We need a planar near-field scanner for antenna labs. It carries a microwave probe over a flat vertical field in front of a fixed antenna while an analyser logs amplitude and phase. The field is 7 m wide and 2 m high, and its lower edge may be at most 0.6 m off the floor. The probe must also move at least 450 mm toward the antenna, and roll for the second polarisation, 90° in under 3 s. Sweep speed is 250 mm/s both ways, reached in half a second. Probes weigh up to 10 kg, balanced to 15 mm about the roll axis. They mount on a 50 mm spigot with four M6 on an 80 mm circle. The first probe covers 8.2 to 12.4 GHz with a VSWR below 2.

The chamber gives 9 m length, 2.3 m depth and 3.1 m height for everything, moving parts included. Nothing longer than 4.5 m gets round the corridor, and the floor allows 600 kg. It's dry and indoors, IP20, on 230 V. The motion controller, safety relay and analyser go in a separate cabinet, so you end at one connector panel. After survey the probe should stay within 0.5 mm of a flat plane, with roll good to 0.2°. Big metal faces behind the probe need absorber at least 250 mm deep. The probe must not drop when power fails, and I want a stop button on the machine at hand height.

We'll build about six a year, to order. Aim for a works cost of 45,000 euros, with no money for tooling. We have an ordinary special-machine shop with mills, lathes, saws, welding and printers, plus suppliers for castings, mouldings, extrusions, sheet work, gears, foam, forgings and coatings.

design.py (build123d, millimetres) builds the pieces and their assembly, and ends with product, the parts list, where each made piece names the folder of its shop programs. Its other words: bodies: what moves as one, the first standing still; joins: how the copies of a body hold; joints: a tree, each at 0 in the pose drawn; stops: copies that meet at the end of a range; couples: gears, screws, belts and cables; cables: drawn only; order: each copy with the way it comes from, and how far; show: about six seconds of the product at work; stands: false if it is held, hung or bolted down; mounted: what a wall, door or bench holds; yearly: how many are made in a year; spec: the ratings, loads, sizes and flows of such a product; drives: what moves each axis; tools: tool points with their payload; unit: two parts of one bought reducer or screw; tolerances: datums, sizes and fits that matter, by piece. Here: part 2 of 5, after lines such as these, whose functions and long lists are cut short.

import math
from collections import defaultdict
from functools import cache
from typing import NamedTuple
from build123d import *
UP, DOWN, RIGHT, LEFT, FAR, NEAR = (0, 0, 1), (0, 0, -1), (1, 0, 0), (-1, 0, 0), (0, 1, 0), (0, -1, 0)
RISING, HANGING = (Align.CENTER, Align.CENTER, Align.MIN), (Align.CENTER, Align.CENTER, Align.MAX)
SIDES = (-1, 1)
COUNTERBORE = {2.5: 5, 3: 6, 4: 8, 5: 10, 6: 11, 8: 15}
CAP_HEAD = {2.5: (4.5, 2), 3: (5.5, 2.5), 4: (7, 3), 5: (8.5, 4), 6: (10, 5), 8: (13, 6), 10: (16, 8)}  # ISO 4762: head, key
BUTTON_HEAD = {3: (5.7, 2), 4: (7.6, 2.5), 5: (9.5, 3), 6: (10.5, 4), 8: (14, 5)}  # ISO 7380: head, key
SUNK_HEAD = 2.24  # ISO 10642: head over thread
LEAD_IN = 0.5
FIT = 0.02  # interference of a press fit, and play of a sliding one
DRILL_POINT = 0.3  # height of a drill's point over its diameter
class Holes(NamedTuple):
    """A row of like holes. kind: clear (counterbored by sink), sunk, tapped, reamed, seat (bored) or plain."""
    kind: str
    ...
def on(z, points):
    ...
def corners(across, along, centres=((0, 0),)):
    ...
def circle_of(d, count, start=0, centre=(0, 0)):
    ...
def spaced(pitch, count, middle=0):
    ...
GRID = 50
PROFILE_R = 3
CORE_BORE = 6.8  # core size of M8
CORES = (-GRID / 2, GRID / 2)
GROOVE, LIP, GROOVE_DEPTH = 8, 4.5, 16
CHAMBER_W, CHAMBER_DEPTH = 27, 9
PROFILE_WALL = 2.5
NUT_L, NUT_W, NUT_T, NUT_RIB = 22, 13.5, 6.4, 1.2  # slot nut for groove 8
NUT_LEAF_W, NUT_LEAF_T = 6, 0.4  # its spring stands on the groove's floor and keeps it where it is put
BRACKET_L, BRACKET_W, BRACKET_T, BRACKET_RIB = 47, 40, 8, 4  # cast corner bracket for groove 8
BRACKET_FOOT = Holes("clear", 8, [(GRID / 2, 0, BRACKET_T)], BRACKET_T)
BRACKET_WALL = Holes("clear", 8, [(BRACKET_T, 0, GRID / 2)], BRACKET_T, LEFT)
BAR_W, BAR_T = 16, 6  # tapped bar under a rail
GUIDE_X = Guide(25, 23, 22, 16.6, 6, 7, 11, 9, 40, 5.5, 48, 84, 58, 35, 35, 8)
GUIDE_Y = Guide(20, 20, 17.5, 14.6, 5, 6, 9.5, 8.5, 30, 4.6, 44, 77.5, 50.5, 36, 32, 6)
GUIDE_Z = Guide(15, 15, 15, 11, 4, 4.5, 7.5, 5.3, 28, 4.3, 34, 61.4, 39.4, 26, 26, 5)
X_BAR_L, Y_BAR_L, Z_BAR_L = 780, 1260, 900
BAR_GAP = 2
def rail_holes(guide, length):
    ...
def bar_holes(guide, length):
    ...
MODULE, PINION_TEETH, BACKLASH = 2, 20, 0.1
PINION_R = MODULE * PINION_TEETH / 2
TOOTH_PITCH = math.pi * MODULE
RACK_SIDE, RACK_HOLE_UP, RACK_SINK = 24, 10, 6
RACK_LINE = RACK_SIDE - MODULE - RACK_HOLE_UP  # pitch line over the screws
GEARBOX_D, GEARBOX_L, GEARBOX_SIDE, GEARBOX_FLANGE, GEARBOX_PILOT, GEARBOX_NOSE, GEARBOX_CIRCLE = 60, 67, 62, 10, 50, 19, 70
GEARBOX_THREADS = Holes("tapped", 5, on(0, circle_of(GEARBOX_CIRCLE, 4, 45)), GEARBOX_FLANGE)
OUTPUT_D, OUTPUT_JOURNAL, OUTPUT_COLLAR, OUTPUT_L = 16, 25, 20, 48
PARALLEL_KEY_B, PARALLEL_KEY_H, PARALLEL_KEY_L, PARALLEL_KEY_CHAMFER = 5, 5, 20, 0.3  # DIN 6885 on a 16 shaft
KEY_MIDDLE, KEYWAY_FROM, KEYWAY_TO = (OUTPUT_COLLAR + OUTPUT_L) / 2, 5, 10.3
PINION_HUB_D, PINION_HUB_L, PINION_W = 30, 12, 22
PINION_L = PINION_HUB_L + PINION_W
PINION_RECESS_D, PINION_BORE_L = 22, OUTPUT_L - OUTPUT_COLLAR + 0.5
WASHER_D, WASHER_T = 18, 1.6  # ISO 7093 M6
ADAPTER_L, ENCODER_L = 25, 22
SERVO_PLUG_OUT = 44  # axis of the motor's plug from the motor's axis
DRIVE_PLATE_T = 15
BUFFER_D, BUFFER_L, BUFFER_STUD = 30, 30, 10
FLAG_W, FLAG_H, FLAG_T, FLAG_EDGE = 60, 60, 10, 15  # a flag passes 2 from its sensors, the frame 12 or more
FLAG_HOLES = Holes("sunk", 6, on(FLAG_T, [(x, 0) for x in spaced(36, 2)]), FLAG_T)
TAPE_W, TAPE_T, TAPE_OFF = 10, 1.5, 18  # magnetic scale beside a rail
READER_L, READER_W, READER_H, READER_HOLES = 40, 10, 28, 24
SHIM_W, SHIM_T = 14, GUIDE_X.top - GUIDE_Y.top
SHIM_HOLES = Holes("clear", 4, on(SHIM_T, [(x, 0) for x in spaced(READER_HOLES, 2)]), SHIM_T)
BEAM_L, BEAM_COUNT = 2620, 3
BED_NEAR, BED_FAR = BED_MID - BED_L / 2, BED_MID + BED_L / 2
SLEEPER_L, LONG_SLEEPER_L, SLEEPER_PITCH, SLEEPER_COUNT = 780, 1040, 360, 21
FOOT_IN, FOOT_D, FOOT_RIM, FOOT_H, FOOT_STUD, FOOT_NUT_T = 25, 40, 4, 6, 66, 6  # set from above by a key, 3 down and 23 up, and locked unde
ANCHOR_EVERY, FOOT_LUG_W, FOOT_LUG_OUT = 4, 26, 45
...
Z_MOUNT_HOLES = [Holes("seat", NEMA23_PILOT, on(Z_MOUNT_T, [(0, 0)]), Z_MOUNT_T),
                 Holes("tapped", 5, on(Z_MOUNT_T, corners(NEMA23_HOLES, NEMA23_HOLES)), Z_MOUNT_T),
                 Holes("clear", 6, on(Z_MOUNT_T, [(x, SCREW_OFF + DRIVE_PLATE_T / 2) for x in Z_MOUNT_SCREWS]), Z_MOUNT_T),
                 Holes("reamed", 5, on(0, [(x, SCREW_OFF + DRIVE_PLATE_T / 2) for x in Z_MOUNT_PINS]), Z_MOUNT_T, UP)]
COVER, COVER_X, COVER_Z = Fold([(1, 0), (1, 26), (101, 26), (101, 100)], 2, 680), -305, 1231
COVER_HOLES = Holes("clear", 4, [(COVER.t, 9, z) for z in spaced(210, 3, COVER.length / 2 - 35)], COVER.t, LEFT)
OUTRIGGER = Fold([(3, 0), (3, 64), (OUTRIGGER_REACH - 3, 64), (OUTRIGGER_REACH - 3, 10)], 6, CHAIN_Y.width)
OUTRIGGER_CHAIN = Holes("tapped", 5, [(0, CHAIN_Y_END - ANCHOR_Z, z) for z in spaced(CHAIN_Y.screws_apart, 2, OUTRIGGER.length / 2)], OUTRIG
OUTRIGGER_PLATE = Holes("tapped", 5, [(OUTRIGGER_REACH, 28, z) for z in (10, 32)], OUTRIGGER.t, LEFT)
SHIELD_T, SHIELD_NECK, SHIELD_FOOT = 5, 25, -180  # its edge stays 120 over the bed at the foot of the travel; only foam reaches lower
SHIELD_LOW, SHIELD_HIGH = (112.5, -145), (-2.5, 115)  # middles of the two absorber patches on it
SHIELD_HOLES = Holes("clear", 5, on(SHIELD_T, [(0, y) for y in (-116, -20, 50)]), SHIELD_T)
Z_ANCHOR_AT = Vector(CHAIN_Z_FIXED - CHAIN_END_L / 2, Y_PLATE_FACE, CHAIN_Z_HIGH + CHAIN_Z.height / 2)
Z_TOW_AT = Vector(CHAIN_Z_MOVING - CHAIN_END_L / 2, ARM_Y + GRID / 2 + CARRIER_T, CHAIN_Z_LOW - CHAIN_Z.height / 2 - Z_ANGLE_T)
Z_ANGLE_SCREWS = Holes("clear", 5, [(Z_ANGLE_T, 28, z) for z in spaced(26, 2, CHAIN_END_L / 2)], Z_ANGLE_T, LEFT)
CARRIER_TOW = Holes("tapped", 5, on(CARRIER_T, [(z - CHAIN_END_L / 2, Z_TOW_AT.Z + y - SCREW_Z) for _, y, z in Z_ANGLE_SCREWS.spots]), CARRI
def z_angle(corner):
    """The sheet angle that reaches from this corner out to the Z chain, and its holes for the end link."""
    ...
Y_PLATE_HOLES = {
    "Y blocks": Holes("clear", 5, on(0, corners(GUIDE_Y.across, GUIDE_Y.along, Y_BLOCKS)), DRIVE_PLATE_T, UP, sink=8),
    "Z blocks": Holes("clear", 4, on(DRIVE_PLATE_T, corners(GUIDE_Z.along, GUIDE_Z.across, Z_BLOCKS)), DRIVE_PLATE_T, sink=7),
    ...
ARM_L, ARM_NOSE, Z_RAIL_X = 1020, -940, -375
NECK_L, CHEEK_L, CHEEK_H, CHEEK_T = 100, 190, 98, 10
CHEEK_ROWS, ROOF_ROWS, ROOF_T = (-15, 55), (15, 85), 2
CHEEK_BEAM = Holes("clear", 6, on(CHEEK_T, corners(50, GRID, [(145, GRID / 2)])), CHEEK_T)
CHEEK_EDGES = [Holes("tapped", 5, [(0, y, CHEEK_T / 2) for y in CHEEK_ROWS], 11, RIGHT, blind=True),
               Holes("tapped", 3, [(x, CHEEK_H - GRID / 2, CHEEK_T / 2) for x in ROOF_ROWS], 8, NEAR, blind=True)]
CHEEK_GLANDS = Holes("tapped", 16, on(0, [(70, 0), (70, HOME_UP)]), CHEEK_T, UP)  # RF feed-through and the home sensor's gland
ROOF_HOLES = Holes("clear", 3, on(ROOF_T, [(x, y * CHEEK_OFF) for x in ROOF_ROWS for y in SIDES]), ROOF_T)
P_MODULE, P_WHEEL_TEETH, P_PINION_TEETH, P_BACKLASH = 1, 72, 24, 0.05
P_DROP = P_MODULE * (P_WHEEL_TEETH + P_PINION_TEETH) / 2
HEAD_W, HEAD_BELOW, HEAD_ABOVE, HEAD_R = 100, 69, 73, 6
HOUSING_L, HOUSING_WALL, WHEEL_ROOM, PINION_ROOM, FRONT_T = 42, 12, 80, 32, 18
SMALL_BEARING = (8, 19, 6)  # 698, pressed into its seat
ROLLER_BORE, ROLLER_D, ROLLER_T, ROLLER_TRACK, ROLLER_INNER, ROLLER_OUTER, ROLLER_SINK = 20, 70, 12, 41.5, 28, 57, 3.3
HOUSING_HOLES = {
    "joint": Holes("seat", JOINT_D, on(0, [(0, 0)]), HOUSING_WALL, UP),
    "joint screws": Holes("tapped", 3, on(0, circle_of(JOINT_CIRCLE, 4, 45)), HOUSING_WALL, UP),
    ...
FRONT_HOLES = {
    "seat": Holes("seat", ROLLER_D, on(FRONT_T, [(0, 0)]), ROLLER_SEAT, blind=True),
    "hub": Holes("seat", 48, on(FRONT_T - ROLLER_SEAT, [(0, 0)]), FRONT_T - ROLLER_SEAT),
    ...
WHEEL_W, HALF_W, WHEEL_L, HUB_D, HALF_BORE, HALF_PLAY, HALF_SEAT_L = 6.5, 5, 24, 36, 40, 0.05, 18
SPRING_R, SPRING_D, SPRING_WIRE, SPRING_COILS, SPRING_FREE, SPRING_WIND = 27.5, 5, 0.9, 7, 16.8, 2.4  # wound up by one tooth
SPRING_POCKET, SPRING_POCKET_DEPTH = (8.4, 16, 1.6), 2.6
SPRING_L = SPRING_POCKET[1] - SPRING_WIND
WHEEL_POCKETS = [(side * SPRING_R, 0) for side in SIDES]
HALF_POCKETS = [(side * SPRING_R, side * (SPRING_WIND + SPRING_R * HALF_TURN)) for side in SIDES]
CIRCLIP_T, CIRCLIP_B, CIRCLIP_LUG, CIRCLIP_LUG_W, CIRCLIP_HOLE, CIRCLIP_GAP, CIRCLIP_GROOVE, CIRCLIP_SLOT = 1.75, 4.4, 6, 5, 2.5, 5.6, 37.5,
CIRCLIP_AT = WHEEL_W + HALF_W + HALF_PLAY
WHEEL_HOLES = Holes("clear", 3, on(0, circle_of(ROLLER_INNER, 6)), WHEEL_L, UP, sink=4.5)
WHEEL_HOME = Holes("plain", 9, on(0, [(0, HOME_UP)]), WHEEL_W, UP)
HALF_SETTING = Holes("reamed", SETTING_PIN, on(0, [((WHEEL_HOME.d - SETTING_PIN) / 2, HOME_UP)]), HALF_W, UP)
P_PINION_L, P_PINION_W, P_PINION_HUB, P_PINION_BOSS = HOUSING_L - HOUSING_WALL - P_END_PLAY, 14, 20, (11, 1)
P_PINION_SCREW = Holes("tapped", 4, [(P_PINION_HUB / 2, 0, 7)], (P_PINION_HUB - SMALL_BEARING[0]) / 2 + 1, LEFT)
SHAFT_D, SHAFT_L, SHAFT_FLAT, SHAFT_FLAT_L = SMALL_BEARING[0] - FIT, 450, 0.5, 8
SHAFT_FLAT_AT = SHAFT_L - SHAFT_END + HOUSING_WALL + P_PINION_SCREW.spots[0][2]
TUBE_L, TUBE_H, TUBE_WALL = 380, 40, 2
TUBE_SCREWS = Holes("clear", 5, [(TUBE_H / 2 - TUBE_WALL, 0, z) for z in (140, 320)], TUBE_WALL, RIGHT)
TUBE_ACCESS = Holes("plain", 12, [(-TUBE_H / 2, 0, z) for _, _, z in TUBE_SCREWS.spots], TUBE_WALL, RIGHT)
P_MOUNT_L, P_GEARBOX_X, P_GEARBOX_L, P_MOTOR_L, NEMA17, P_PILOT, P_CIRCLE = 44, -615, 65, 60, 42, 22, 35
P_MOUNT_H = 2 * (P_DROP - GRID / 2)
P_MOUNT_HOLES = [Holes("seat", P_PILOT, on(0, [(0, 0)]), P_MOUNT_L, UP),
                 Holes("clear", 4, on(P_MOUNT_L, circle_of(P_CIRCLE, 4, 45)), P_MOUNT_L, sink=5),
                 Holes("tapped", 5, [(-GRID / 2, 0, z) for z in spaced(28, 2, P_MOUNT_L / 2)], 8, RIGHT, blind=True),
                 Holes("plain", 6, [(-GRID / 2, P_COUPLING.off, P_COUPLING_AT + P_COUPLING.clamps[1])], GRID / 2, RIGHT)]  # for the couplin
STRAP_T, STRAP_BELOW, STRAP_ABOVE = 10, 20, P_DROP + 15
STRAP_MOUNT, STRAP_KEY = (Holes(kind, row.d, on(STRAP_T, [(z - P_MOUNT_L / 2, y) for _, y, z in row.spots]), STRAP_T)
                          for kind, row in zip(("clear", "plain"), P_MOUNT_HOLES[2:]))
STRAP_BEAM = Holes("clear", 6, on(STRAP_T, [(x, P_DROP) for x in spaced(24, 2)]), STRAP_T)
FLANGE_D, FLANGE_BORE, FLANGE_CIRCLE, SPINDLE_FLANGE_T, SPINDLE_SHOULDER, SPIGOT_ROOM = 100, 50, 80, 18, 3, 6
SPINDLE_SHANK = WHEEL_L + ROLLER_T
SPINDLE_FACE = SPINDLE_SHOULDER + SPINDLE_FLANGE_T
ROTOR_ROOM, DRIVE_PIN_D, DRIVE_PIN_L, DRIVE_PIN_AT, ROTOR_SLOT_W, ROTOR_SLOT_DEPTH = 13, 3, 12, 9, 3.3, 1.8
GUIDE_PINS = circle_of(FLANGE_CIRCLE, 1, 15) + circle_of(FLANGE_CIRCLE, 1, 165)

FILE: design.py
SPINDLE_HOLES = {
    "ring": Holes("clear", 3, on(SPINDLE_FACE - SPIGOT_ROOM, circle_of(ROLLER_INNER, 6)), SPINDLE_FACE - SPIGOT_ROOM, sink=4.5),
    "probe": Holes("tapped", 6, on(SPINDLE_FACE, circle_of(FLANGE_CIRCLE, 4, 45)), 12, blind=True),
    "pins": Holes("reamed", 6 - FIT, on(SPINDLE_FACE, GUIDE_PINS), 10, blind=True),
    "way": Holes("plain", 6, [(0, FLANGE_D / 2, DRIVE_PIN_AT)], (FLANGE_D - HUB_D) / 2, NEAR, blind=True),
    "drive pin": Holes("reamed", DRIVE_PIN_D - FIT / 2, [(0, HUB_D / 2, DRIVE_PIN_AT)], (HUB_D - ROTOR_ROOM) / 2 + 1, NEAR),
}
# A hook spanner DIN 1810 B holds the spindle by these while the probe's screws are turned
SPANNER_HOLES = [Holes("plain", 8, [(side * FLANGE_D / 2, 0, SPINDLE_SHOULDER + SPINDLE_FLANGE_T / 2)], 6, (-side, 0, 0), blind=True) for side in SIDES]
PROBE_FLANGE_T, SPIGOT_L, SOCKET_DEPTH, LAUNCHER_D = 10, 5, 8, 8
SPIGOT_LAND, SPIGOT_PLAY, SPIGOT_TAPER = 2, 0.05, 1.5  # a land this short doesn't wedge at any tilt
WAVEGUIDE_W, WAVEGUIDE_H, WAVEGUIDE_WALL, WAVEGUIDE_R, WAVEGUIDE_L, SOLDER_GAP = 25.4, 12.7, 1.27, 1.3, 235, 0.05  # WR-90
WAVEGUIDE_SOCKET = (WAVEGUIDE_W + 2 * SOLDER_GAP, WAVEGUIDE_H + 2 * SOLDER_GAP, WAVEGUIDE_R + SOLDER_GAP)
# End launcher: the coaxial pin is soldered into a ridge that slopes down to a broad wall, and so drives the TE10 mode
RIDGE_GAP, RIDGE_W, RIDGE_TOP, RIDGE_H, RIDGE_L, RIDGE_TOE = 0.75, 5, 1, 8.25, 31, 0.5  # VSWR about 1.5 from 8.2 to 12.4 GHz
PIN_D, PIN_IN, PIN_UP_RIDGE = 1.27, 3, WAVEGUIDE_H / 2 - WAVEGUIDE_WALL
RIDGE_HOLE = Holes("plain", 1.3, [(0, PIN_UP_RIDGE, RIDGE_W / 2)], PIN_IN, RIGHT, blind=True)
RIDGE_AT = PROBE_FLANGE_T - SOCKET_DEPTH + RIDGE_GAP
PILLAR_L, COLLAR_ROWS, COLLAR_PITCH, COLLAR_T, COLLAR_PYRAMID_H, COLLAR_TIP = 75, 9, 38, 25, 100, 3
COLLAR_W, COLLAR_PLATE_T, COLLAR_H = COLLAR_ROWS * COLLAR_PITCH, 3, COLLAR_T + COLLAR_PYRAMID_H
PILLARS = corners(COLLAR_PITCH, 2 * COLLAR_PITCH)  # in the valleys between the collar's pyramids, where a key reaches their screws
BEAM_OFF = 3.5 * COLLAR_PITCH  # the rangefinder's beam finds an opening at every quarter turn of the probe
PROBE_HOLES = {
    "spindle": Holes("clear", 6, on(PROBE_FLANGE_T, circle_of(FLANGE_CIRCLE, 4, 45)), PROBE_FLANGE_T),
    "collar": Holes("tapped", 6, on(PROBE_FLANGE_T, PILLARS), PROBE_FLANGE_T),
    "pins": Holes("plain", 6.1, on(PROBE_FLANGE_T, GUIDE_PINS), PROBE_FLANGE_T),  # slide over the guide pins by hand
}
COLLAR_SCREWS = Holes("clear", 6, on(COLLAR_PLATE_T, PILLARS), COLLAR_PLATE_T)
COLLAR_PROBE = Holes("plain", 30, on(COLLAR_H, [(0, 0)]), COLLAR_H)
COLLAR_BEAM = Holes("plain", 20, on(COLLAR_H, circle_of(2 * BEAM_OFF, 4)), COLLAR_H)
COLLAR_KEYS = Holes("plain", 12, on(COLLAR_H, PILLARS), COLLAR_H)

FINDER_X, FINDER_SIZE = -807, (175, 70, 67)
FINDER_BASE_L, FINDER_BASE_T = 215, 8
FINDER_BEAM = Holes("clear", 6, on(FINDER_BASE_T, [(x, 0) for x in spaced(195, 2)]), FINDER_BASE_T)
FINDER_SCREWS = Holes("sunk", 4, on(0, corners(140, 44)), FINDER_BASE_T, UP)

# ---------------------------------------------------------------- travel between the buffers

X_RANGE = [BED_NEAR + BUFFER_L - TOWER_MID + X_PLATE_L / 2, BED_FAR - BUFFER_L - TOWER_MID - X_PLATE_L / 2]
Y_RANGE = [TOWER_Z + BUFFER_L - Y_PLATE_Z + Y_PLATE_H / 2, TOWER_TOP - BUFFER_L - Y_PLATE_Z - Y_PLATE_H / 2]
Z_RANGE = [-(SCREW_SHOULDER - RING_L - BALL_FLANGE_T - BALL_NUT_X), Z_SPARE]


# ================================================================ features that many pieces share

def at(origin, z=UP, x=None):
    return Location(Plane(origin, x_dir=x, z_dir=z))


def cut_holes(*rows):
    for row in rows:
        with Locations(*[at(spot, -Vector(row.way)) for spot in row.spots]):
            Cylinder((row.d if row.kind == "tapped" else row.drill) / 2, row.depth, align=HANGING, mode=Mode.SUBTRACT)
            if row.sink:
                Cylinder(COUNTERBORE[row.d] / 2, row.sink, align=HANGING, mode=Mode.SUBTRACT)
            if row.kind == "sunk":
                Cone(row.d / 2, SUNK_HEAD * row.d / 2, (SUNK_HEAD - 1) * row.d / 2, align=HANGING, mode=Mode.SUBTRACT)
            if row.kind in ("seat", "reamed"):
                Cone(row.d / 2, row.d / 2 + LEAD_IN, LEAD_IN, align=HANGING, mode=Mode.SUBTRACT)
            if row.blind and row.kind != "seat":
                Cylinder(row.drill / 2, row.drilled, align=HANGING, mode=Mode.SUBTRACT)
                with Locations((0, 0, -row.drilled)):
                    Cone(0, row.drill / 2, DRILL_POINT * row.drill, align=HANGING, mode=Mode.SUBTRACT)


def rod(d, start, end, mode=Mode.ADD):
    """A round length along z."""
    with Locations((0, 0, start)):
        Cylinder(d / 2, end - start, align=RISING, mode=mode)


def hexagon(across_flats, start, end, mode=Mode.ADD):
    with BuildSketch(Plane.XY.offset(start)) as plan:
        RegularPolygon(across_flats / 2, 6, major_radius=False)
    extrude(plan.sketch, end - start, mode=mode)


def rectangle(left, right, low, high, radius):
    with BuildSketch() as plan:
        with Locations(((left + right) / 2, (low + high) / 2)):
            RectangleRounded(right - left, high - low, radius)
    return plan.sketch


def centred(width, height, radius):
    return rectangle(-width / 2, width / 2, -height / 2, height / 2, radius)


def plate(outline, thickness, *rows):
    with BuildPart() as part:
        extrude(outline, thickness)
        cut_holes(*rows)
    return part.part


def folded(fold, *rows):
    with BuildPart() as sheet:
        with BuildSketch():
            with BuildLine():
                FilletPolyline(*fold.path, radius=fold.radius + fold.t / 2)
            trace(line_width=fold.t)
        extrude(amount=fold.length, dir=UP)
        cut_holes(*rows)
    return sheet.part


def turned(points):
    """The solid of a half section (radius, z) about z."""
    with BuildPart() as part:
        with BuildSketch(Plane.XZ):
            Polygon(*points, align=None)
        revolve(axis=Axis.Z)
    return part.part


def gear_outline(module, teeth, backlash):
    """Involute teeth of 20 degrees, one of them on +x."""
    pitch, angle = module * teeth / 2, math.radians(20)
    base, root, tip = pitch * math.cos(angle), pitch - 1.25 * module, pitch + module

    def half(radius):
        roll = math.acos(min(base / radius, 1))
        return (math.pi * module / 2 - backlash) / (2 * pitch) + math.tan(angle) - angle - math.tan(roll) + roll

    def spot(radius, turn):
        return radius * math.cos(turn), radius * math.sin(turn)

    start = max(base, root + 0.4 * module)
    radii = [start + (tip - start) * k for k in (0, 0.15, 0.4, 0.7, 1)]
    foot, step = half(start) + 0.2 * module / root, 2 * math.pi / teeth
    with BuildSketch() as plan:
        with BuildLine():
            for middle in (k * step for k in range(teeth)):
                for side in SIDES:
                    Line(spot(root, middle + side * foot), spot(start, middle + side * half(start)))
                    Spline(*[spot(r, middle + side * half(r)) for r in radii])
                ThreePointArc(spot(tip, middle - half(tip)), spot(tip, middle), spot(tip, middle + half(tip)))
                ThreePointArc(spot(root, middle + foot), spot(root, middle + step / 2), spot(root, middle + step - foot))
        make_face()
    return plan.sketch


def gear(section, module, teeth, backlash, start, end):
    """A turned blank with teeth from start to end."""
    core = module * (teeth / 2 - 1.5)
    with BuildPart() as part:
        add(turned([(min(r, core), z) for r, z in section]))
        with BuildSketch(Plane.XY.offset(start)):
            add(gear_outline(module, teeth, backlash))
            Circle(core, mode=Mode.SUBTRACT)
        extrude(amount=end - start, dir=UP)
    return part.part


@cache
def profile_section(cores=CORES):
    """Grooves round each core bore, four corner voids, and a void between two cores. The die's small radii are left off"""
    core, wing = GRID / 2 - GROOVE_DEPTH, GRID / 2 - CHAMBER_DEPTH
    groove = [(GROOVE / 2, GRID / 2), (GROOVE / 2, GRID / 2 - LIP), (CHAMBER_W / 2, GRID / 2 - LIP), (CHAMBER_W / 2, wing), (core - PROFILE_WALL, core)]
    void = [(GRID / 2 - core, core - PROFILE_WALL), (GRID / 2 - wing, wing - PROFILE_WALL), (GRID / 2 - wing, GRID / 2 - PROFILE_WALL)]
    void = [(x, -y) for x, y in void[::-1]] + void
    corner = GRID / 2 - PROFILE_WALL - wing
    with BuildSketch() as section:
        RectangleRounded(len(cores) * GRID, GRID, PROFILE_R)
        with Locations(*[Location((x, 0, 0), turn) for x in cores for turn in (0, 180)], Location((cores[0], 0, 0), 90), Location((cores[-1], 0, 0), -90)):
            Polygon(*groove[::-1], *[(-x, y) for x, y in groove], align=None, mode=Mode.SUBTRACT)
        if len(cores) > 1:
            Polygon(*void, *[(-x, -y) for x, y in void], align=None, mode=Mode.SUBTRACT)
        with GridLocations(cores[-1] - cores[0] + 2 * wing + corner, 2 * wing + corner, 2, 2):
            Rectangle(corner, corner, mode=Mode.SUBTRACT)
        with GridLocations(GRID, 0, len(cores), 1):
            Circle(CORE_BORE / 2, mode=Mode.SUBTRACT)
    return section.sketch


def square_section():
    return profile_section((0,))


def profile(length, *rows):
    return plate(profile_section(), length, *rows)


def slot_bar(guide, length):
    with BuildPart() as bar:
        Box(length - BAR_GAP, BAR_W, BAR_T, align=HANGING)
        cut_holes(bar_holes(guide, length))
    return bar.part


def pyramid(pitch, tip, height, width=0):
    with BuildPart() as foam:
        with BuildSketch():
            Rectangle((width or pitch) - PYRAMID_GAP, pitch - PYRAMID_GAP)
        with BuildSketch(Plane.XY.offset(height)):
            Rectangle(tip, tip)
        loft(ruled=True)
    return foam.part


def grid_of(pitch, columns, rows):
    return [(x, y) for x in spaced(pitch, columns) for y in spaced(pitch, rows)]


# ================================================================ made pieces: bed

def make_bed_beam():
    return profile(BEAM_L)


def make_end_beam():
    return profile(BEAM_L, BEAM_END)


def make_sleeper():
    return plate(square_section(), SLEEPER_L, SLEEPER_FEET)


def make_long_sleeper():
    return plate(square_section(), LONG_SLEEPER_L, SLEEPER_FEET)


def make_splice_plate():
    return plate(centred(SPLICE_L, SPLICE_W, 5), SPLICE_T, SPLICE_HOLES)


def make_x_slot_bar():
    return slot_bar(GUIDE_X, X_BAR_L)


def make_end_stop():
    return plate(rectangle(-GRID / 2, GRID / 2, 0, END_STOP_H, 5), END_STOP_T, END_STOP_SCREWS, END_STOP_BUFFER)


def make_limit_flag():
    return plate(rectangle(-FLAG_W / 2, FLAG_W / 2, -FLAG_EDGE, FLAG_H - FLAG_EDGE, 3), FLAG_T, FLAG_HOLES)


def make_chain_trough():
    return folded(TROUGH, TROUGH_HOLES)


def make_connector_panel():
    return folded(PANEL, PANEL_SCREWS, PANEL_EARTH, *[socket.hole for socket in SOCKETS.values()])


# ================================================================ made pieces: X carriage and tower

def x_plate_outline():
    return centred(X_PLATE_W, X_PLATE_L, 10)


def make_x_plate():
    with BuildPart() as part:
        extrude(x_plate_outline(), X_PLATE_T)
        extrude(centred(*X_WINDOW), X_PLATE_T, mode=Mode.SUBTRACT)
        cut_holes(*X_PLATE_HOLES.values())
    return part.part


def hanger_outline():
    return rectangle(-HANGER_L / 2, HANGER_L / 2, -HANGER_ABOVE, HANGER_BELOW, 3)


def make_drive_hanger():
    return plate(hanger_outline(), DRIVE_PLATE_T, *HANGER_HOLES)


def make_reader_shim():
    return plate(centred(READER_L, SHIM_W, 2), SHIM_T, SHIM_HOLES)


def make_tower_pad():
    return plate(rectangle(PAD_OUT - PAD_L, PAD_OUT, -PAD_W / 2, PAD_W / 2, 8), PAD_T, PAD_BOLTS, PAD_JACK, PAD_POST)


def make_pad_shim():
    """Its slot opens toward +x. The leaves of a pack are drawn as one"""
    with BuildPart() as shim:
        with BuildSketch():
            RectangleRounded(PAD_SHIM_W, PAD_SHIM_W, 5)
            with Locations((PAD_SHIM_W / 2, 0)):
                SlotCenterToCenter(PAD_SHIM_W, PAD_SHIM_SLOT, mode=Mode.SUBTRACT)
        extrude(amount=PAD_SHIM_T)
    return shim.part


def make_post():
    return profile(POST_L, *POST_ACCESS, POST_END)


def make_rung():
    return profile(RUNG_L, *rung_ends(RUNG_L))


def make_side_rung():
    return profile(SIDE_RUNG_L, *rung_ends(SIDE_RUNG_L))


def make_joint_plate():
    return plate(centred(JOINT_PLATE_L, JOINT_PLATE_W, 3), JOINT_PLATE_T, JOINT_PLATE_HOLES)


def make_y_slot_bar():
    return slot_bar(GUIDE_Y, Y_BAR_L)


def make_y_stop():
    return plate(rectangle(-Y_STOP_W / 2, Y_STOP_W / 2, -GRID / 2, Y_STOP_L - GRID / 2, 5), Y_STOP_T, Y_STOP_SCREWS, Y_STOP_BUFFER)


def make_backing_panel():
    return plate(centred(TILE_W, TILE_H, 2), BACKING_T, BACKING_HOLES)


def make_bed_panel():
    return plate(centred(BED_FOAM_L, BED_FOAM_H, 2), BACKING_T, BED_PANEL_HOLES)


def make_chain_arm():
    return profile(CHAIN_ARM_L)


def shelf_hatch():
    return Pos(HANGER_FACE - DRIVE_PLATE_T / 2, TOWER_MID - SHELF_Y) * centred(*SHELF_HATCH)


def make_shelf():
    with BuildPart() as shelf:
        with BuildSketch() as plan:
            Rectangle(SHELF_W, SHELF_D)
            with Locations((0, -(SHELF_D + APRON_D) / 2)):
                Rectangle(APRON_W, APRON_D)
            fillet(plan.vertices(), 3)
        extrude(amount=SHELF_T)
        extrude(shelf_hatch(), SHELF_T, mode=Mode.SUBTRACT)
        cut_holes(*SHELF_HOLES.values())
    return shelf.part


def make_upright():
    return plate(square_section(), UPRIGHT_L)


def make_coupler_plate():
    return plate(centred(BRIDGE_SPAN + 2 * BRIDGE_EDGE, BRIDGE_H, 5), BRIDGE_T, BRIDGE_FRAME, BRIDGE_COUPLER)


def make_stop_mount():
    outline = rectangle(STOP_MOUNT_X - STOP_MOUNT_W / 2, STOP_MOUNT_X + STOP_MOUNT_W / 2, -STOP_MOUNT_H / 2, STOP_MOUNT_H / 2, 4)
    return plate(outline, MOUNT_T, STOP_MOUNT_RUNG, STOP_MOUNT_BOX)


def make_junction_board():
    return plate(centred(BOARD_W, BOARD_L, 2), BOARD_T, Holes("plain", 3.2, on(BOARD_T, BOARD_SPOTS), BOARD_T))


def hood_outline(inset=0):
    with BuildSketch() as plan:
        Rectangle(HOOD_W - 2 * inset, HOOD_H - 2 * inset)
        fillet(plan.vertices().group_by(Axis.Y)[-1], HOOD_CROWN_R - inset)
        fillet(plan.vertices().group_by(Axis.Y)[0], HOOD_FOOT_R - inset)
    return plan.sketch


def make_drive_mount():
    with BuildPart() as mount:
        with BuildSketch():
            add(hood_outline())
            add(rectangle(-DRIVE_MOUNT_NECK / 2, DRIVE_MOUNT_NECK / 2, RUNG_Z[3] - GRID - DRIVE_MOUNT_Z, 0, 8))
        extrude(amount=DRIVE_MOUNT_T)
        cut_holes(*DRIVE_MOUNT_HOLES.values())
    return mount.part


def hood_body(inset):
    with BuildPart() as body:
        extrude(hood_outline(inset), HOOD_D - inset)
        fillet(body.edges().group_by(Axis.Z)[-1], HOOD_EDGE_R - inset)
    return body.part


def make_drive_hood():
    with BuildPart() as hood:
        add(hood_body(0))
        add(hood_body(HOOD_WALL), mode=Mode.SUBTRACT)
        with Locations(*HOOD_INSERTS.spots):
            Cylinder(HOOD_BOSS_D / 2, HOOD_BOSS_L, align=RISING)
        with BuildSketch(Plane.XY.offset(HOOD_D)):
            with GridLocations(0, VENT_PITCH, 1, VENT_COUNT):
                SlotOverall(VENT_L, VENT_W)
        extrude(amount=-HOOD_WALL, mode=Mode.SUBTRACT)
        cut_holes(HOOD_INSERTS)
    return hood.part


def make_chain_anchor():
    return folded(ANCHOR, ANCHOR_SCREWS, ANCHOR_CHAIN)


def make_chain_guard():
    return folded(GUARD, GUARD_HOLES)


# ================================================================ made pieces: Y carriage

def y_plate_outline():
    return rectangle(Y_PLATE_FRONT, Y_PLATE_REAR, -Y_PLATE_H / 2, Y_PLATE_H / 2, 8)


def make_y_plate():
    return plate(y_plate_outline(), DRIVE_PLATE_T, *Y_PLATE_HOLES.values())


def motor_plate_outline():
    return centred(MOTOR_PLATE_W, MOTOR_PLATE_L, 5)


def make_y_motor_plate():
    return plate(motor_plate_outline(), MOTOR_PLATE_T, *MOTOR_PLATE_HOLES)


def make_z_chain_anchor():
    return folded(*z_angle(Z_ANCHOR_AT), Z_ANGLE_SCREWS)


def z_mount_outline():
    return rectangle(-Z_MOUNT_W / 2, Z_MOUNT_W / 2, -Z_MOUNT_FAR, Z_MOUNT_NEAR, 3)


def make_z_motor_mount():
    return plate(z_mount_outline(), Z_MOUNT_T, *Z_MOUNT_HOLES)


def make_screw_cover():
    return folded(COVER, COVER_HOLES)


def make_chain_outrigger():
    return folded(OUTRIGGER, OUTRIGGER_CHAIN, OUTRIGGER_PLATE)


def make_carriage_shield():
    """Carries the absorber under and over the arm. Seen from the antenna, so its x is the product's -y."""
    with BuildPart() as shield:
        with BuildSketch() as plan:
            with Locations((SHIELD_NECK / 2, SHIELD_FOOT)):
                Rectangle(SHIELD_LOW[0] + PYRAMID_PITCH + SHIELD_NECK / 2, SHIELD_LOW[1] + PYRAMID_PITCH / 2 - SHIELD_FOOT, align=(Align.MAX, Align.MIN))
                Rectangle(SHIELD_NECK, SHIELD_HIGH[1] - SHIELD_FOOT, align=(Align.MAX, Align.MIN))
            with Locations((-SHIELD_HIGH[0], SHIELD_HIGH[1])):
                Rectangle(PYRAMID_PITCH / 2, PYRAMID_PITCH)
            fillet(plan.vertices(), 2)
        extrude(amount=SHIELD_T)
        cut_holes(SHIELD_HOLES)
    return shield.part


# ================================================================ made pieces: arm and head

def make_arm_beam():
    return profile(ARM_L)


def make_z_slot_bar():
    return slot_bar(GUIDE_Z, Z_BAR_L)


def nut_block_outline():
    side = NUT_BLOCK_W / 2
    with BuildSketch() as plan:
        Polygon((-side, -NUT_BLOCK_FAR), (VANE_H, -NUT_BLOCK_FAR), (VANE_H, VANE_NEAR), (side, VANE_NEAR), (side, NUT_BLOCK_NEAR), (-side, NUT_BLOCK_NEAR), align=None)
        root, *outer = plan.vertices().sort_by_distance((side, VANE_NEAR, 0))
        fillet(outer, 2)
        fillet(plan.vertices().sort_by_distance(root)[0], 11)
    return plan.sketch


def make_nut_block():
    return plate(nut_block_outline(), BALL_NUT_L, *NUT_BLOCK_HOLES)

def make_nut_shim():
    return plate(centred(BALL_NUT_L, NUT_BLOCK_W - 4, 2), NUT_SHIM_T, NUT_SHIM_HOLES)


def make_nut_carrier():
    outline = rectangle(-CARRIER_W / 2, CARRIER_W / 2, -NUT_BLOCK_W / 2, CARRIER_H - NUT_BLOCK_W / 2, 5)
    return plate(outline, CARRIER_T, CARRIER_BLOCK, CARRIER_BEAM, CARRIER_TOW)


def make_z_chain_tow():
    return folded(*z_angle(Z_TOW_AT), Z_ANGLE_SCREWS)


def make_finder_base():
    return plate(centred(FINDER_BASE_L, FINDER_SIZE[1], 5), FINDER_BASE_T, FINDER_BEAM, FINDER_SCREWS)


def p_mount_outline():
    return centred(GRID, P_MOUNT_H, 2)


def make_p_motor_mount():
    return plate(p_mount_outline(), P_MOUNT_L, *P_MOUNT_HOLES)


def make_p_motor_strap():
    return plate(rectangle(-P_MOUNT_L / 2, P_MOUNT_L / 2, -STRAP_BELOW, STRAP_ABOVE, 3), STRAP_T, STRAP_MOUNT, STRAP_KEY, STRAP_BEAM)


def make_shaft_tube():
    with BuildPart() as tube:
        with BuildSketch():
            Rectangle(TUBE_H, GRID)
            Rectangle(TUBE_H - 2 * TUBE_WALL, GRID - 2 * TUBE_WALL, mode=Mode.SUBTRACT)
        extrude(amount=TUBE_L)
        cut_holes(TUBE_SCREWS, TUBE_ACCESS)
    return tube.part


def make_drive_shaft():
    with BuildPart() as shaft:
        rod(SHAFT_D, 0, SHAFT_L)
        chamfer(shaft.edges().filter_by(GeomType.CIRCLE), LEAD_IN)
        with Locations((SHAFT_D / 2, 0, SHAFT_FLAT_AT)):
            Box(2 * SHAFT_FLAT, SHAFT_D, SHAFT_FLAT_L, mode=Mode.SUBTRACT)
    return shaft.part


def cheek_outline():
    return rectangle(0, CHEEK_L, -GRID / 2, CHEEK_H - GRID / 2, 2)


def make_cheek():
    return plate(cheek_outline(), CHEEK_T, CHEEK_BEAM, *CHEEK_EDGES)


def make_gland_cheek():
    return plate(cheek_outline(), CHEEK_T, CHEEK_BEAM, *CHEEK_EDGES, CHEEK_GLANDS)


def make_neck_roof():
    return plate(rectangle(0.5, NECK_L - 0.5, -GRID / 2 - CHEEK_T, GRID / 2 + CHEEK_T, 2), ROOF_T, ROOF_HOLES)


def head_outline():
    return rectangle(-HEAD_W / 2, HEAD_W / 2, -HEAD_BELOW, HEAD_ABOVE, HEAD_R)


def gear_room():
    with BuildSketch() as room:
        Circle(WHEEL_ROOM / 2)
        with Locations((0, -P_DROP)):
            Circle(PINION_ROOM / 2)
    return room.sketch


def make_gear_housing():
    with BuildPart() as housing:
        extrude(head_outline(), HOUSING_L)
        extrude(Pos(0, 0, HOUSING_WALL) * gear_room(), HOUSING_L, mode=Mode.SUBTRACT)
        cut_holes(*HOUSING_HOLES.values())
    return housing.part


def make_bearing_plate():
    return plate(head_outline(), FRONT_T, *FRONT_HOLES.values())


WHEEL_TIP, P_PINION_TIP = P_MODULE * (P_WHEEL_TEETH / 2 + 1), P_MODULE * (P_PINION_TEETH / 2 + 1)
SEAT_R = (HALF_BORE - HALF_PLAY) / 2
WHEEL_SECTION = [(ROLLER_BORE / 2, 0), (WHEEL_TIP, 0), (WHEEL_TIP, WHEEL_W), (SEAT_R, WHEEL_W), (SEAT_R, HALF_SEAT_L - LEAD_IN), (SEAT_R - LEAD_IN, HALF_SEAT_L),
                 (HUB_D / 2, HALF_SEAT_L), (HUB_D / 2, WHEEL_L - LEAD_IN), (HUB_D / 2 - LEAD_IN, WHEEL_L), (ROLLER_BORE / 2 + LEAD_IN, WHEEL_L),
                 (ROLLER_BORE / 2, WHEEL_L - LEAD_IN)]
HALF_SECTION = [(HALF_BORE / 2 + LEAD_IN, 0), (WHEEL_TIP, 0), (WHEEL_TIP, HALF_W), (HALF_BORE / 2, HALF_W), (HALF_BORE / 2, LEAD_IN)]


def spring_pockets(spots, face):
    with BuildSketch(Plane.XY.offset(face)) as plan:
        with Locations(*spots):
            RectangleRounded(*SPRING_POCKET)
    return plan.sketch


def make_p_wheel():
    with BuildPart() as wheel:
        add(gear(WHEEL_SECTION, P_MODULE, P_WHEEL_TEETH, P_BACKLASH, 0, WHEEL_W))
        rod(HALF_BORE + 1, CIRCLIP_AT, CIRCLIP_AT + CIRCLIP_SLOT, Mode.SUBTRACT)
        rod(CIRCLIP_GROOVE, CIRCLIP_AT, CIRCLIP_AT + CIRCLIP_SLOT)
        rod(ROLLER_BORE, CIRCLIP_AT, CIRCLIP_AT + CIRCLIP_SLOT, Mode.SUBTRACT)
        extrude(spring_pockets(WHEEL_POCKETS, WHEEL_W), -SPRING_POCKET_DEPTH, mode=Mode.SUBTRACT)
        cut_holes(WHEEL_HOLES, WHEEL_HOME)
    return wheel.part


def make_p_wheel_half():
    with BuildPart() as half:
        add(gear(HALF_SECTION, P_MODULE, P_WHEEL_TEETH, P_BACKLASH, 0, HALF_W))
        extrude(spring_pockets(HALF_POCKETS, 0), SPRING_POCKET_DEPTH, mode=Mode.SUBTRACT)
        cut_holes(HALF_SETTING)
    return half.part


def make_wheel_spring():
    return ring(SPRING_D, SPRING_D - 2 * SPRING_WIRE, SPRING_L)


P_TEETH_TO = P_PINION_L - P_PINION_BOSS[1]
P_TEETH_FROM = P_TEETH_TO - P_PINION_W
P_PINION_SECTION = [(SMALL_BEARING[0] / 2 + LEAD_IN, 0), (P_PINION_BOSS[0] / 2, 0), (P_PINION_BOSS[0] / 2, P_PINION_BOSS[1]), (P_PINION_HUB / 2, P_PINION_BOSS[1]),
                    (P_PINION_HUB / 2, P_TEETH_FROM), (P_PINION_TIP, P_TEETH_FROM), (P_PINION_TIP, P_TEETH_TO), (P_PINION_BOSS[0] / 2, P_TEETH_TO),
                    (P_PINION_BOSS[0] / 2, P_PINION_L), (SMALL_BEARING[0] / 2, P_PINION_L), (SMALL_BEARING[0] / 2, LEAD_IN)]


def make_p_pinion():
    with BuildPart() as pinion:
        add(gear(P_PINION_SECTION, P_MODULE, P_PINION_TEETH, P_BACKLASH, P_TEETH_FROM, P_TEETH_TO))
        cut_holes(P_PINION_SCREW)
    return pinion.part


SHANK_R, SPIGOT_R = (ROLLER_BORE - FIT) / 2, (FLANGE_BORE - SPIGOT_PLAY) / 2
SPINDLE_SECTION = [(ROTOR_ROOM / 2 + LEAD_IN, -SPINDLE_SHANK), (SHANK_R - LEAD_IN, -SPINDLE_SHANK), (SHANK_R, LEAD_IN - SPINDLE_SHANK), (SHANK_R, 0), (HUB_D / 2, 0),
                   (HUB_D / 2, SPINDLE_SHOULDER), (FLANGE_D / 2 - LEAD_IN, SPINDLE_SHOULDER), (FLANGE_D / 2, SPINDLE_SHOULDER + LEAD_IN),
                   (FLANGE_D / 2, SPINDLE_FACE - LEAD_IN), (FLANGE_D / 2 - LEAD_IN, SPINDLE_FACE), (FLANGE_BORE / 2 + LEAD_IN, SPINDLE_FACE),
                   (FLANGE_BORE / 2, SPINDLE_FACE - LEAD_IN), (FLANGE_BORE / 2, SPINDLE_FACE - SPIGOT_ROOM), (ROTOR_ROOM / 2, SPINDLE_FACE - SPIGOT_ROOM),
                   (ROTOR_ROOM / 2, LEAD_IN - SPINDLE_SHANK)]


def make_spindle():
    with BuildPart() as spindle:
        add(turned(SPINDLE_SECTION))
        cut_holes(*SPINDLE_HOLES.values(), *SPANNER_HOLES)
    return spindle.part


PROBE_FLANGE_SECTION = [(LAUNCHER_D / 2 + LEAD_IN, -SPIGOT_L), (SPIGOT_R - SPIGOT_TAPER, -SPIGOT_L), (SPIGOT_R, -SPIGOT_LAND), (SPIGOT_R, 0),
                        (FLANGE_D / 2 - LEAD_IN, 0), (FLANGE_D / 2, LEAD_IN), (FLANGE_D / 2, PROBE_FLANGE_T - LEAD_IN),
                        (FLANGE_D / 2 - LEAD_IN, PROBE_FLANGE_T), (LAUNCHER_D / 2, PROBE_FLANGE_T), (LAUNCHER_D / 2, LEAD_IN - SPIGOT_L)]


def make_probe_flange():
    with BuildPart() as flange:
        add(turned(PROBE_FLANGE_SECTION))
        extrude(Pos(0, 0, PROBE_FLANGE_T) * centred(*WAVEGUIDE_SOCKET), -SOCKET_DEPTH, mode=Mode.SUBTRACT)
        cut_holes(*PROBE_HOLES.values())
    return flange.part


def waveguide_section():
    with BuildSketch() as section:
        RectangleRounded(WAVEGUIDE_W, WAVEGUIDE_H, WAVEGUIDE_R)
        Rectangle(WAVEGUIDE_W - 2 * WAVEGUIDE_WALL, WAVEGUIDE_H - 2 * WAVEGUIDE_WALL, mode=Mode.SUBTRACT)
    return section.sketch


def make_waveguide():
    return plate(waveguide_section(), WAVEGUIDE_L)


def ridge_outline():
    """x runs along the waveguide, and y = 0 lies on its broad wall."""
    with BuildSketch() as plan:
        Polygon((0, 0), (RIDGE_L, 0), (RIDGE_L, RIDGE_TOE), (RIDGE_TOP, RIDGE_H), (0, RIDGE_H), align=None)
    return plan.sketch


def make_launcher_ridge():
    return plate(ridge_outline(), RIDGE_W, RIDGE_HOLE)


def make_collar_plate():
    return plate(centred(COLLAR_W, COLLAR_W, 2), COLLAR_PLATE_T, COLLAR_SCREWS, COLLAR_PROBE, COLLAR_BEAM)


# ================================================================ absorber

def make_pyramid():
    return pyramid(PYRAMID_PITCH, PYRAMID_TIP, PYRAMID_H)


def make_slim_pyramid():
    return pyramid(PYRAMID_PITCH, PYRAMID_TIP, PYRAMID_H, PYRAMID_PITCH / 2)


def foam_base(columns, rows, *holes):
    with BuildPart() as foam:
        Box(columns * PYRAMID_PITCH, rows * PYRAMID_PITCH, TILE_T, align=RISING)
        cut_holes(*holes)
    return foam.part


def make_tile_base():
    return foam_base(TILE_COLUMNS, TILE_ROWS, TILE_HOLES)


def make_bed_foam():
    return foam_base(BED_FOAM_L / PYRAMID_PITCH, BED_FOAM_H / PYRAMID_PITCH, BED_FOAM_HOLES)


def make_low_patch():
    return foam_base(*PATCHES["Low patch"])


def make_high_patch():
    return foam_base(*PATCHES["High patch"])


def make_collar_absorber():
    """A bought tile of the fine grade, with its middle pyramid taken out for the probe."""
    with BuildPart() as foam:
        Box(COLLAR_W, COLLAR_W, COLLAR_T, align=RISING)
        with Locations(*on(COLLAR_T, [spot for spot in grid_of(COLLAR_PITCH, COLLAR_ROWS, COLLAR_ROWS) if spot != (0, 0)])):
            add(pyramid(COLLAR_PITCH, COLLAR_TIP, COLLAR_PYRAMID_H))
        cut_holes(COLLAR_PROBE, COLLAR_BEAM, COLLAR_KEYS)
    return foam.part


# ================================================================ bought pieces: fasteners

def make_cap_screw(d, length):
    head, key = CAP_HEAD[d]
    with BuildPart() as screw:
        add(turned([(0, -length), (0.4 * d, -length), (d / 2, 0.1 * d - length), (d / 2, 0), (head / 2, 0), (head / 2, 0.9 * d), (head / 2 - 0.1 * d, d), (0, d)]))
        hexagon(key, 0.45 * d, d, Mode.SUBTRACT)
    return screw.part


def make_button_screw(d, length):
    head, key = BUTTON_HEAD[d]
    with BuildPart() as screw:
        add(turned([(0, -length), (0.4 * d, -length), (d / 2, 0.1 * d - length), (d / 2, 0), (head / 2, 0), (head / 2, 0.1 * d),
                    (0.4 * head, 0.36 * d), (0.62 * key, 0.55 * d), (0, 0.55 * d)]))
        hexagon(key, 0.22 * d, 0.55 * d, Mode.SUBTRACT)
    return screw.part


def make_sunk_screw(d, length):
    with BuildPart() as screw:
        add(turned([(0, -length), (0.4 * d, -length), (d / 2, 0.1 * d - length), (d / 2, (1 - SUNK_HEAD) * d / 2), (SUNK_HEAD * d / 2, 0), (0, 0)]))
        hexagon(BUTTON_HEAD[d][1], -0.44 * d, 0, Mode.SUBTRACT)
    return screw.part


def make_set_screw(d, length):
    with BuildPart() as screw:
        add(turned([(0, -length), (0.4 * d, -length), (d / 2, 0.1 * d - length), (d / 2, 0), (0, 0)]))
        hexagon(d / 2, -0.39 * length, 0, Mode.SUBTRACT)
    return screw.part


def make_dowel(d, length):
    with BuildPart() as pin:
        rod(d, 0, length)
        chamfer(pin.edges().filter_by(GeomType.CIRCLE), d / 10)
    return pin.part


def make_pull_dowel(d, length):
    """Tapped at its upper end for a puller."""
    with BuildPart() as pin:
        add(make_dowel(d, length))
        rod(4, length - d, length, Mode.SUBTRACT)
    return pin.part


def make_circlip():
    inner, across = CIRCLIP_GROOVE / 2, (CIRCLIP_GAP + CIRCLIP_LUG_W) / 2
    down = math.sqrt((inner + CIRCLIP_LUG - CIRCLIP_HOLE) ** 2 - across**2)
    with BuildPart() as clip:
        with BuildSketch() as plan:
            with Locations((0, 0.2 * CIRCLIP_B)):
                Circle(inner + 0.8 * CIRCLIP_B)
            with Locations(*[(side * across, -0.6 * inner) for side in SIDES]):
                Rectangle(CIRCLIP_LUG_W, inner + CIRCLIP_LUG, align=(Align.CENTER, Align.MAX))
            Circle(inner + CIRCLIP_LUG, mode=Mode.INTERSECT)
            Circle(inner, mode=Mode.SUBTRACT)
            Rectangle(CIRCLIP_GAP, inner + 2 * CIRCLIP_LUG, align=(Align.CENTER, Align.MAX), mode=Mode.SUBTRACT)
            fillet(plan.vertices(), 0.15 * CIRCLIP_B)
            with Locations(*[(side * across, -down) for side in SIDES]):
                Circle(CIRCLIP_HOLE / 2, mode=Mode.SUBTRACT)
        extrude(amount=CIRCLIP_T)
    return clip.part


def make_nut(d, across_flats, height):
    with BuildPart() as nut:
        hexagon(across_flats, 0, height)
        rod(d, 0, height, Mode.SUBTRACT)
    return nut.part


def make_slot_nut(d):
    """z = 0 bears under the groove's lips."""
    with BuildPart() as nut:
        Box(NUT_L, NUT_W, NUT_T, align=HANGING)
        chamfer(nut.edges().filter_by(Axis.X).group_by(Axis.Z)[0], 2)
        Box(NUT_L, GROOVE - 0.2, NUT_RIB, align=RISING)
        rod(d, -NUT_T, NUT_RIB, Mode.SUBTRACT)
        with BuildSketch(Plane.XZ):
            root, floor = NUT_L / 4, LIP - GROOVE_DEPTH
            Polygon((root, -NUT_T), (NUT_L / 2 - NUT_LEAF_T, floor), (NUT_L / 2, floor), (root + NUT_LEAF_T, -NUT_T), align=None)
        extrude(amount=NUT_LEAF_W / 2, both=True)
    return nut.part


def make_corner_bracket():
    """The corner lies on the y axis, the foot along x and the wall along z."""
    with BuildPart() as bracket:
        with BuildSketch(Plane.XZ):
            Polygon((0, 0), (BRACKET_L, 0), (BRACKET_L, BRACKET_T), (BRACKET_T, BRACKET_L), (0, BRACKET_L), align=None)
        extrude(amount=BRACKET_W / 2, both=True)
        with Locations((BRACKET_T, 0, BRACKET_T)):
            Box(BRACKET_L, BRACKET_W - 2 * BRACKET_RIB, BRACKET_L, align=(Align.MIN, Align.CENTER, Align.MIN), mode=Mode.SUBTRACT)
        cut_holes(BRACKET_FOOT, BRACKET_WALL)
    return bracket.part


def make_pillar(d, across_flats, length, stud):
    with BuildPart() as pillar:
        hexagon(across_flats, 0, length)
        rod(d, -stud, 0)
        rod(d, length - 2 * d, length, Mode.SUBTRACT)
    return pillar.part


def ring(outside, bore, length):
    with BuildPart() as part:
        rod(outside, 0, length)
        rod(bore, 0, length, Mode.SUBTRACT)
    return part.part


def make_insert():
    with BuildPart() as insert:
        rod(INSERT_D, -INSERT_L, 0)
        rod(4, -INSERT_L, 0, Mode.SUBTRACT)
    return insert.part


def make_large_washer():
    return ring(WASHER_D, 6.4, WASHER_T)


def make_parallel_key():
    with BuildPart() as key:
        with BuildSketch():
            SlotOverall(PARALLEL_KEY_L, PARALLEL_KEY_B)
        extrude(amount=PARALLEL_KEY_H)
        chamfer(key.faces().sort_by(Axis.Z)[0].edges() + key.faces().sort_by(Axis.Z)[-1].edges(), PARALLEL_KEY_CHAMFER)
    return key.part


def make_levelling_foot():
    with BuildPart() as foot:
        add(turned([(0, 0), (FOOT_D / 2, 0), (FOOT_D / 2, FOOT_RIM), (10, FOOT_H), (6, FOOT_H), (6, FOOT_H + FOOT_STUD - 1), (5, FOOT_H + FOOT_STUD), (0, FOOT_H + FOOT_STUD)]))
        hexagon(6, FOOT_H + FOOT_STUD - 6, FOOT_H + FOOT_STUD, Mode.SUBTRACT)
    return foot.part


def make_anchor_foot():
    """Its stud swivels in the base."""
    with BuildPart() as foot:
        add(make_levelling_foot())
        with BuildSketch():
            with Locations((0, FOOT_LUG_OUT / 2)):
                SlotCenterToCenter(FOOT_LUG_OUT, FOOT_LUG_W, rotation=90)
        extrude(amount=FOOT_RIM)
        cut_holes(Holes("clear", 10, on(FOOT_RIM, [(0, FOOT_LUG_OUT)]), FOOT_RIM))
    return foot.part


def make_buffer():
    with BuildPart() as buffer:
        rod(BUFFER_D, 0, BUFFER_L)
        fillet(buffer.edges().group_by(Axis.Z)[-1], 3)
        rod(8, -BUFFER_STUD, 0)
    return buffer.part


def make_buffer_ring():
    return ring(RING_D, SCREW_D + 2, RING_L)


# ================================================================ bought pieces: guides and drives

def rail_section(guide, play):
    w, n, h = guide.width / 2 + play, guide.waist / 2 + play, guide.height
    side = [(w, -play), (w, 0.45 * h), (n, 0.58 * h), (n, 0.68 * h), (w, 0.8 * h), (w, 0.95 * h + play), (w - 0.05 * h, h + play)]
    with BuildSketch(Plane.YZ) as section:
        Polygon(*side, *[(-y, z) for y, z in side[::-1]], align=None)
    return section.sketch


def make_rail(guide, length):
    with BuildPart() as rail:
        extrude(rail_section(guide, 0), length / 2, both=True)
        with Locations(*rail_holes(guide, length).spots):
            CounterBoreHole(guide.hole / 2, guide.head / 2, guide.sink, guide.height)
    return rail.part


def make_block(guide):
    tall = guide.top - guide.gap
    with BuildPart() as block:
        with Locations((0, 0, guide.gap)):
            Box(guide.steel_l, guide.block_w, tall, align=RISING)
            Box(guide.block_l, guide.block_w - 1.5, tall - 1.5, align=RISING)  # end caps with wipers
        extrude(rail_section(guide, 0.15), guide.block_l, both=True, mode=Mode.SUBTRACT)
        cut_holes(Holes("tapped", guide.screw, on(guide.top, corners(guide.along, guide.across)), guide.deep))
    return block.part


def make_rack(teeth, holes):
    """Starts in the middle of a gap; y = 0 is the line of the screws."""
    slope, tip, root = math.tan(math.radians(20)), RACK_LINE + MODULE, RACK_LINE - 1.25 * MODULE
    low, high = TOOTH_PITCH / 4 - 1.25 * MODULE * slope, TOOTH_PITCH / 4 + MODULE * slope
    tooth = [(low, root), (high, tip), (TOOTH_PITCH - high, tip), (TOOTH_PITCH - low, root)]
    edge = [(k * TOOTH_PITCH + x, y) for k in range(teeth) for x, y in tooth]
    length = teeth * TOOTH_PITCH
    with BuildPart() as rack:
        with BuildSketch():
            Polygon((0, -RACK_HOLE_UP), (length, -RACK_HOLE_UP), (length, root), *edge[::-1], (0, root), align=None)
        extrude(amount=RACK_SIDE)
        cut_holes(holes)
    return rack.part


RACK_PINION_SECTION = [(OUTPUT_D / 2 + LEAD_IN, 0), (PINION_HUB_D / 2 - LEAD_IN, 0), (PINION_HUB_D / 2, LEAD_IN), (PINION_HUB_D / 2, PINION_HUB_L),
                       (PINION_R + MODULE, PINION_HUB_L), (PINION_R + MODULE, PINION_L), (PINION_RECESS_D / 2, PINION_L),
                       (PINION_RECESS_D / 2, PINION_BORE_L), (OUTPUT_D / 2, PINION_BORE_L), (OUTPUT_D / 2, LEAD_IN)]


def make_rack_pinion():
    with BuildPart() as pinion:
        add(gear(RACK_PINION_SECTION, MODULE, PINION_TEETH, BACKLASH, PINION_HUB_L, PINION_L))
        Box(KEYWAY_TO, PARALLEL_KEY_B, PINION_L, align=(Align.MIN, Align.CENTER, Align.MIN), mode=Mode.SUBTRACT)
    return pinion.part


def make_tape(length):
    with BuildPart() as tape:
        Box(length, TAPE_W, TAPE_T, align=RISING)
    return tape.part


def square_body(side, corner, start, end):
    with BuildSketch(Plane.XY.offset(start)) as plan:
        Rectangle(side, side)
        chamfer(plan.vertices(), corner)
    extrude(plan.sketch, end - start)


def make_gearbox():
    """The face lies on z = 0 and the output points to +z."""
    with BuildPart() as case:
        square_body(GEARBOX_SIDE, 3, -GEARBOX_FLANGE, 0)
        rod(GEARBOX_D, -GEARBOX_L, 0)
        square_body(GEARBOX_D, 3, -GEARBOX_L - ADAPTER_L, -GEARBOX_L)
        rod(GEARBOX_PILOT, 0, GEARBOX_NOSE)
        chamfer(case.edges().group_by(Axis.Z)[-1], LEAD_IN)
        rod(OUTPUT_JOURNAL + 0.1, -30, GEARBOX_NOSE, Mode.SUBTRACT)
        cut_holes(GEARBOX_THREADS)
    return case.part


def make_servo_motor(length):
    """Stator, then the brake if there is one, then the encoder's cap; one plug for power, brake and encoder."""
    face = -GEARBOX_L - ADAPTER_L
    with BuildPart() as motor:
        square_body(GEARBOX_D, 3, face - 8, face)
        square_body(GEARBOX_D, 9, face - length, face - 8)
        rod(GEARBOX_D - 6, face - length - ENCODER_L, face - length)
        with Locations((0, -GEARBOX_D / 2 - 12, face - length + 20)):
            Box(24, 24, 24)
        with Locations((0, -SERVO_PLUG_OUT, 0)):
            rod(19, face - length - ENCODER_L, face - length + 8)
    return motor.part


KEY_SEAT = at((KEYWAY_FROM, 0, KEY_MIDDLE), RIGHT, UP)


def make_gearbox_output():
    with BuildPart() as shaft:
        rod(OUTPUT_JOURNAL, -30, OUTPUT_COLLAR)
        rod(OUTPUT_D, OUTPUT_COLLAR, OUTPUT_L)
        chamfer(shaft.edges().group_by(Axis.Z)[-1], LEAD_IN)
        with BuildSketch(Plane(KEY_SEAT)):
            SlotOverall(PARALLEL_KEY_L, PARALLEL_KEY_B)
        extrude(amount=PARALLEL_KEY_H, mode=Mode.SUBTRACT)
        rod(6, OUTPUT_L - 16, OUTPUT_L, Mode.SUBTRACT)
    return shaft.part


def make_ball_screw():
    """The shoulder at the fixed bearings lies on z = 0, the thread above it."""
    with BuildPart() as screw:
        rod(SCREW_D, 0, SCREW_L)
        rod(JOURNAL_D, -JOURNAL_L, 0)
        rod(TAIL_D, -JOURNAL_L - DRIVE_END_L, SCREW_L + TIP_L)
        ends = screw.edges().filter_by(GeomType.CIRCLE).sort_by(Axis.Z)
        chamfer([ends[0], ends[-1]], LEAD_IN)
    return screw.part


def make_ball_nut():
    with BuildPart() as nut:
        rod(BALL_FLANGE_D, -BALL_FLANGE_T, 0)
        Box(BALL_FLANGE_D, BALL_FLAT, BALL_FLANGE_T, align=HANGING, mode=Mode.INTERSECT)
        rod(BALL_NUT_D, 0, BALL_NUT_L)
        chamfer(nut.edges().group_by(Axis.Z)[-1], 0.8)
        rod(SCREW_D + 0.4, -BALL_FLANGE_T, BALL_NUT_L, Mode.SUBTRACT)
        cut_holes(Holes("clear", 5, on(0, BALL_NUT_SPOTS), BALL_FLANGE_T))
    return nut.part


def support_holes(rows):
    return Holes("clear", 6, [(x, SUPPORT_LUG - SCREW_OFF, z) for x in spaced(SUPPORT_HOLES, 2) for z in rows], SUPPORT_LUG, NEAR)


def make_support(length, rows, bore):
    """A screw support with its bearings' outer rings; its foot lies on y = -SCREW_OFF."""
    with BuildPart() as block:
        with Locations((0, -SCREW_OFF, 0)):
            Box(SUPPORT_W, SUPPORT_LUG, length, align=(Align.CENTER, Align.MIN, Align.MIN))
            Box(34, SUPPORT_H, length, align=(Align.CENTER, Align.MIN, Align.MIN))
        rod(bore + 5.1, 0, length, Mode.SUBTRACT)
        rod(bore + 10.1, 3, length - 3, Mode.SUBTRACT)
        cut_holes(support_holes(rows))
    return block.part


def make_support_race(length, bore, reach):
    """The inner rings, balls and collars that turn in a support."""
    with BuildPart() as race:
        rod(bore + 5, 0, reach)
        rod(bore + 10, 3.05, length - 3.05)
        rod(bore, 0, reach, Mode.SUBTRACT)
    return race.part


def make_coupling(size):
    """Two slit hubs and a bellows."""
    with BuildPart() as coupling:
        rod(size.d, 0, size.length)
        for z in spaced(2.4, 3, size.length / 2):
            rod(size.d, z - 0.5, z + 0.5, Mode.SUBTRACT)
            rod(size.d - 4, z - 0.5, z + 0.5)
        rod(size.bores[0], 0, size.grip + 0.5, Mode.SUBTRACT)
        rod(size.bores[1], size.length - size.grip - 0.5, size.length, Mode.SUBTRACT)
        with Locations((size.d / 2, 0, 0), (size.d / 2, 0, size.length)):
            Box(size.d, 1, 2 * (size.grip - 2), mode=Mode.SUBTRACT)
        cut_holes(size.holes(), size.threads)
    return coupling.part


def make_z_motor():
    """NEMA 23 face on z = 0; the encoder is in the rear cap."""
    with BuildPart() as motor:
        square_body(NEMA23, 2, -NEMA23_FLANGE, 0)
        square_body(NEMA23, 16, -Z_MOTOR_L, -NEMA23_FLANGE)
        rod(NEMA23_PILOT, 0, 1.6)
        with Locations(at((0, -NEMA23 / 2, 12 - Z_MOTOR_L), NEAR)):
            Cylinder(8, 22, align=RISING)
        rod(NEMA23_SHAFT[0] + 0.1, -50, 2, Mode.SUBTRACT)
        cut_holes(Holes("plain", 5.1, on(0, corners(NEMA23_HOLES, NEMA23_HOLES)), NEMA23_FLANGE))
    return motor.part


def motor_shaft(d, inside, outside):
    with BuildPart() as shaft:
        rod(d, -inside, outside)
        chamfer(shaft.edges().group_by(Axis.Z)[-1], LEAD_IN)
    return shaft.part


def make_z_motor_shaft():
    return motor_shaft(NEMA23_SHAFT[0], 50, NEMA23_SHAFT[1])
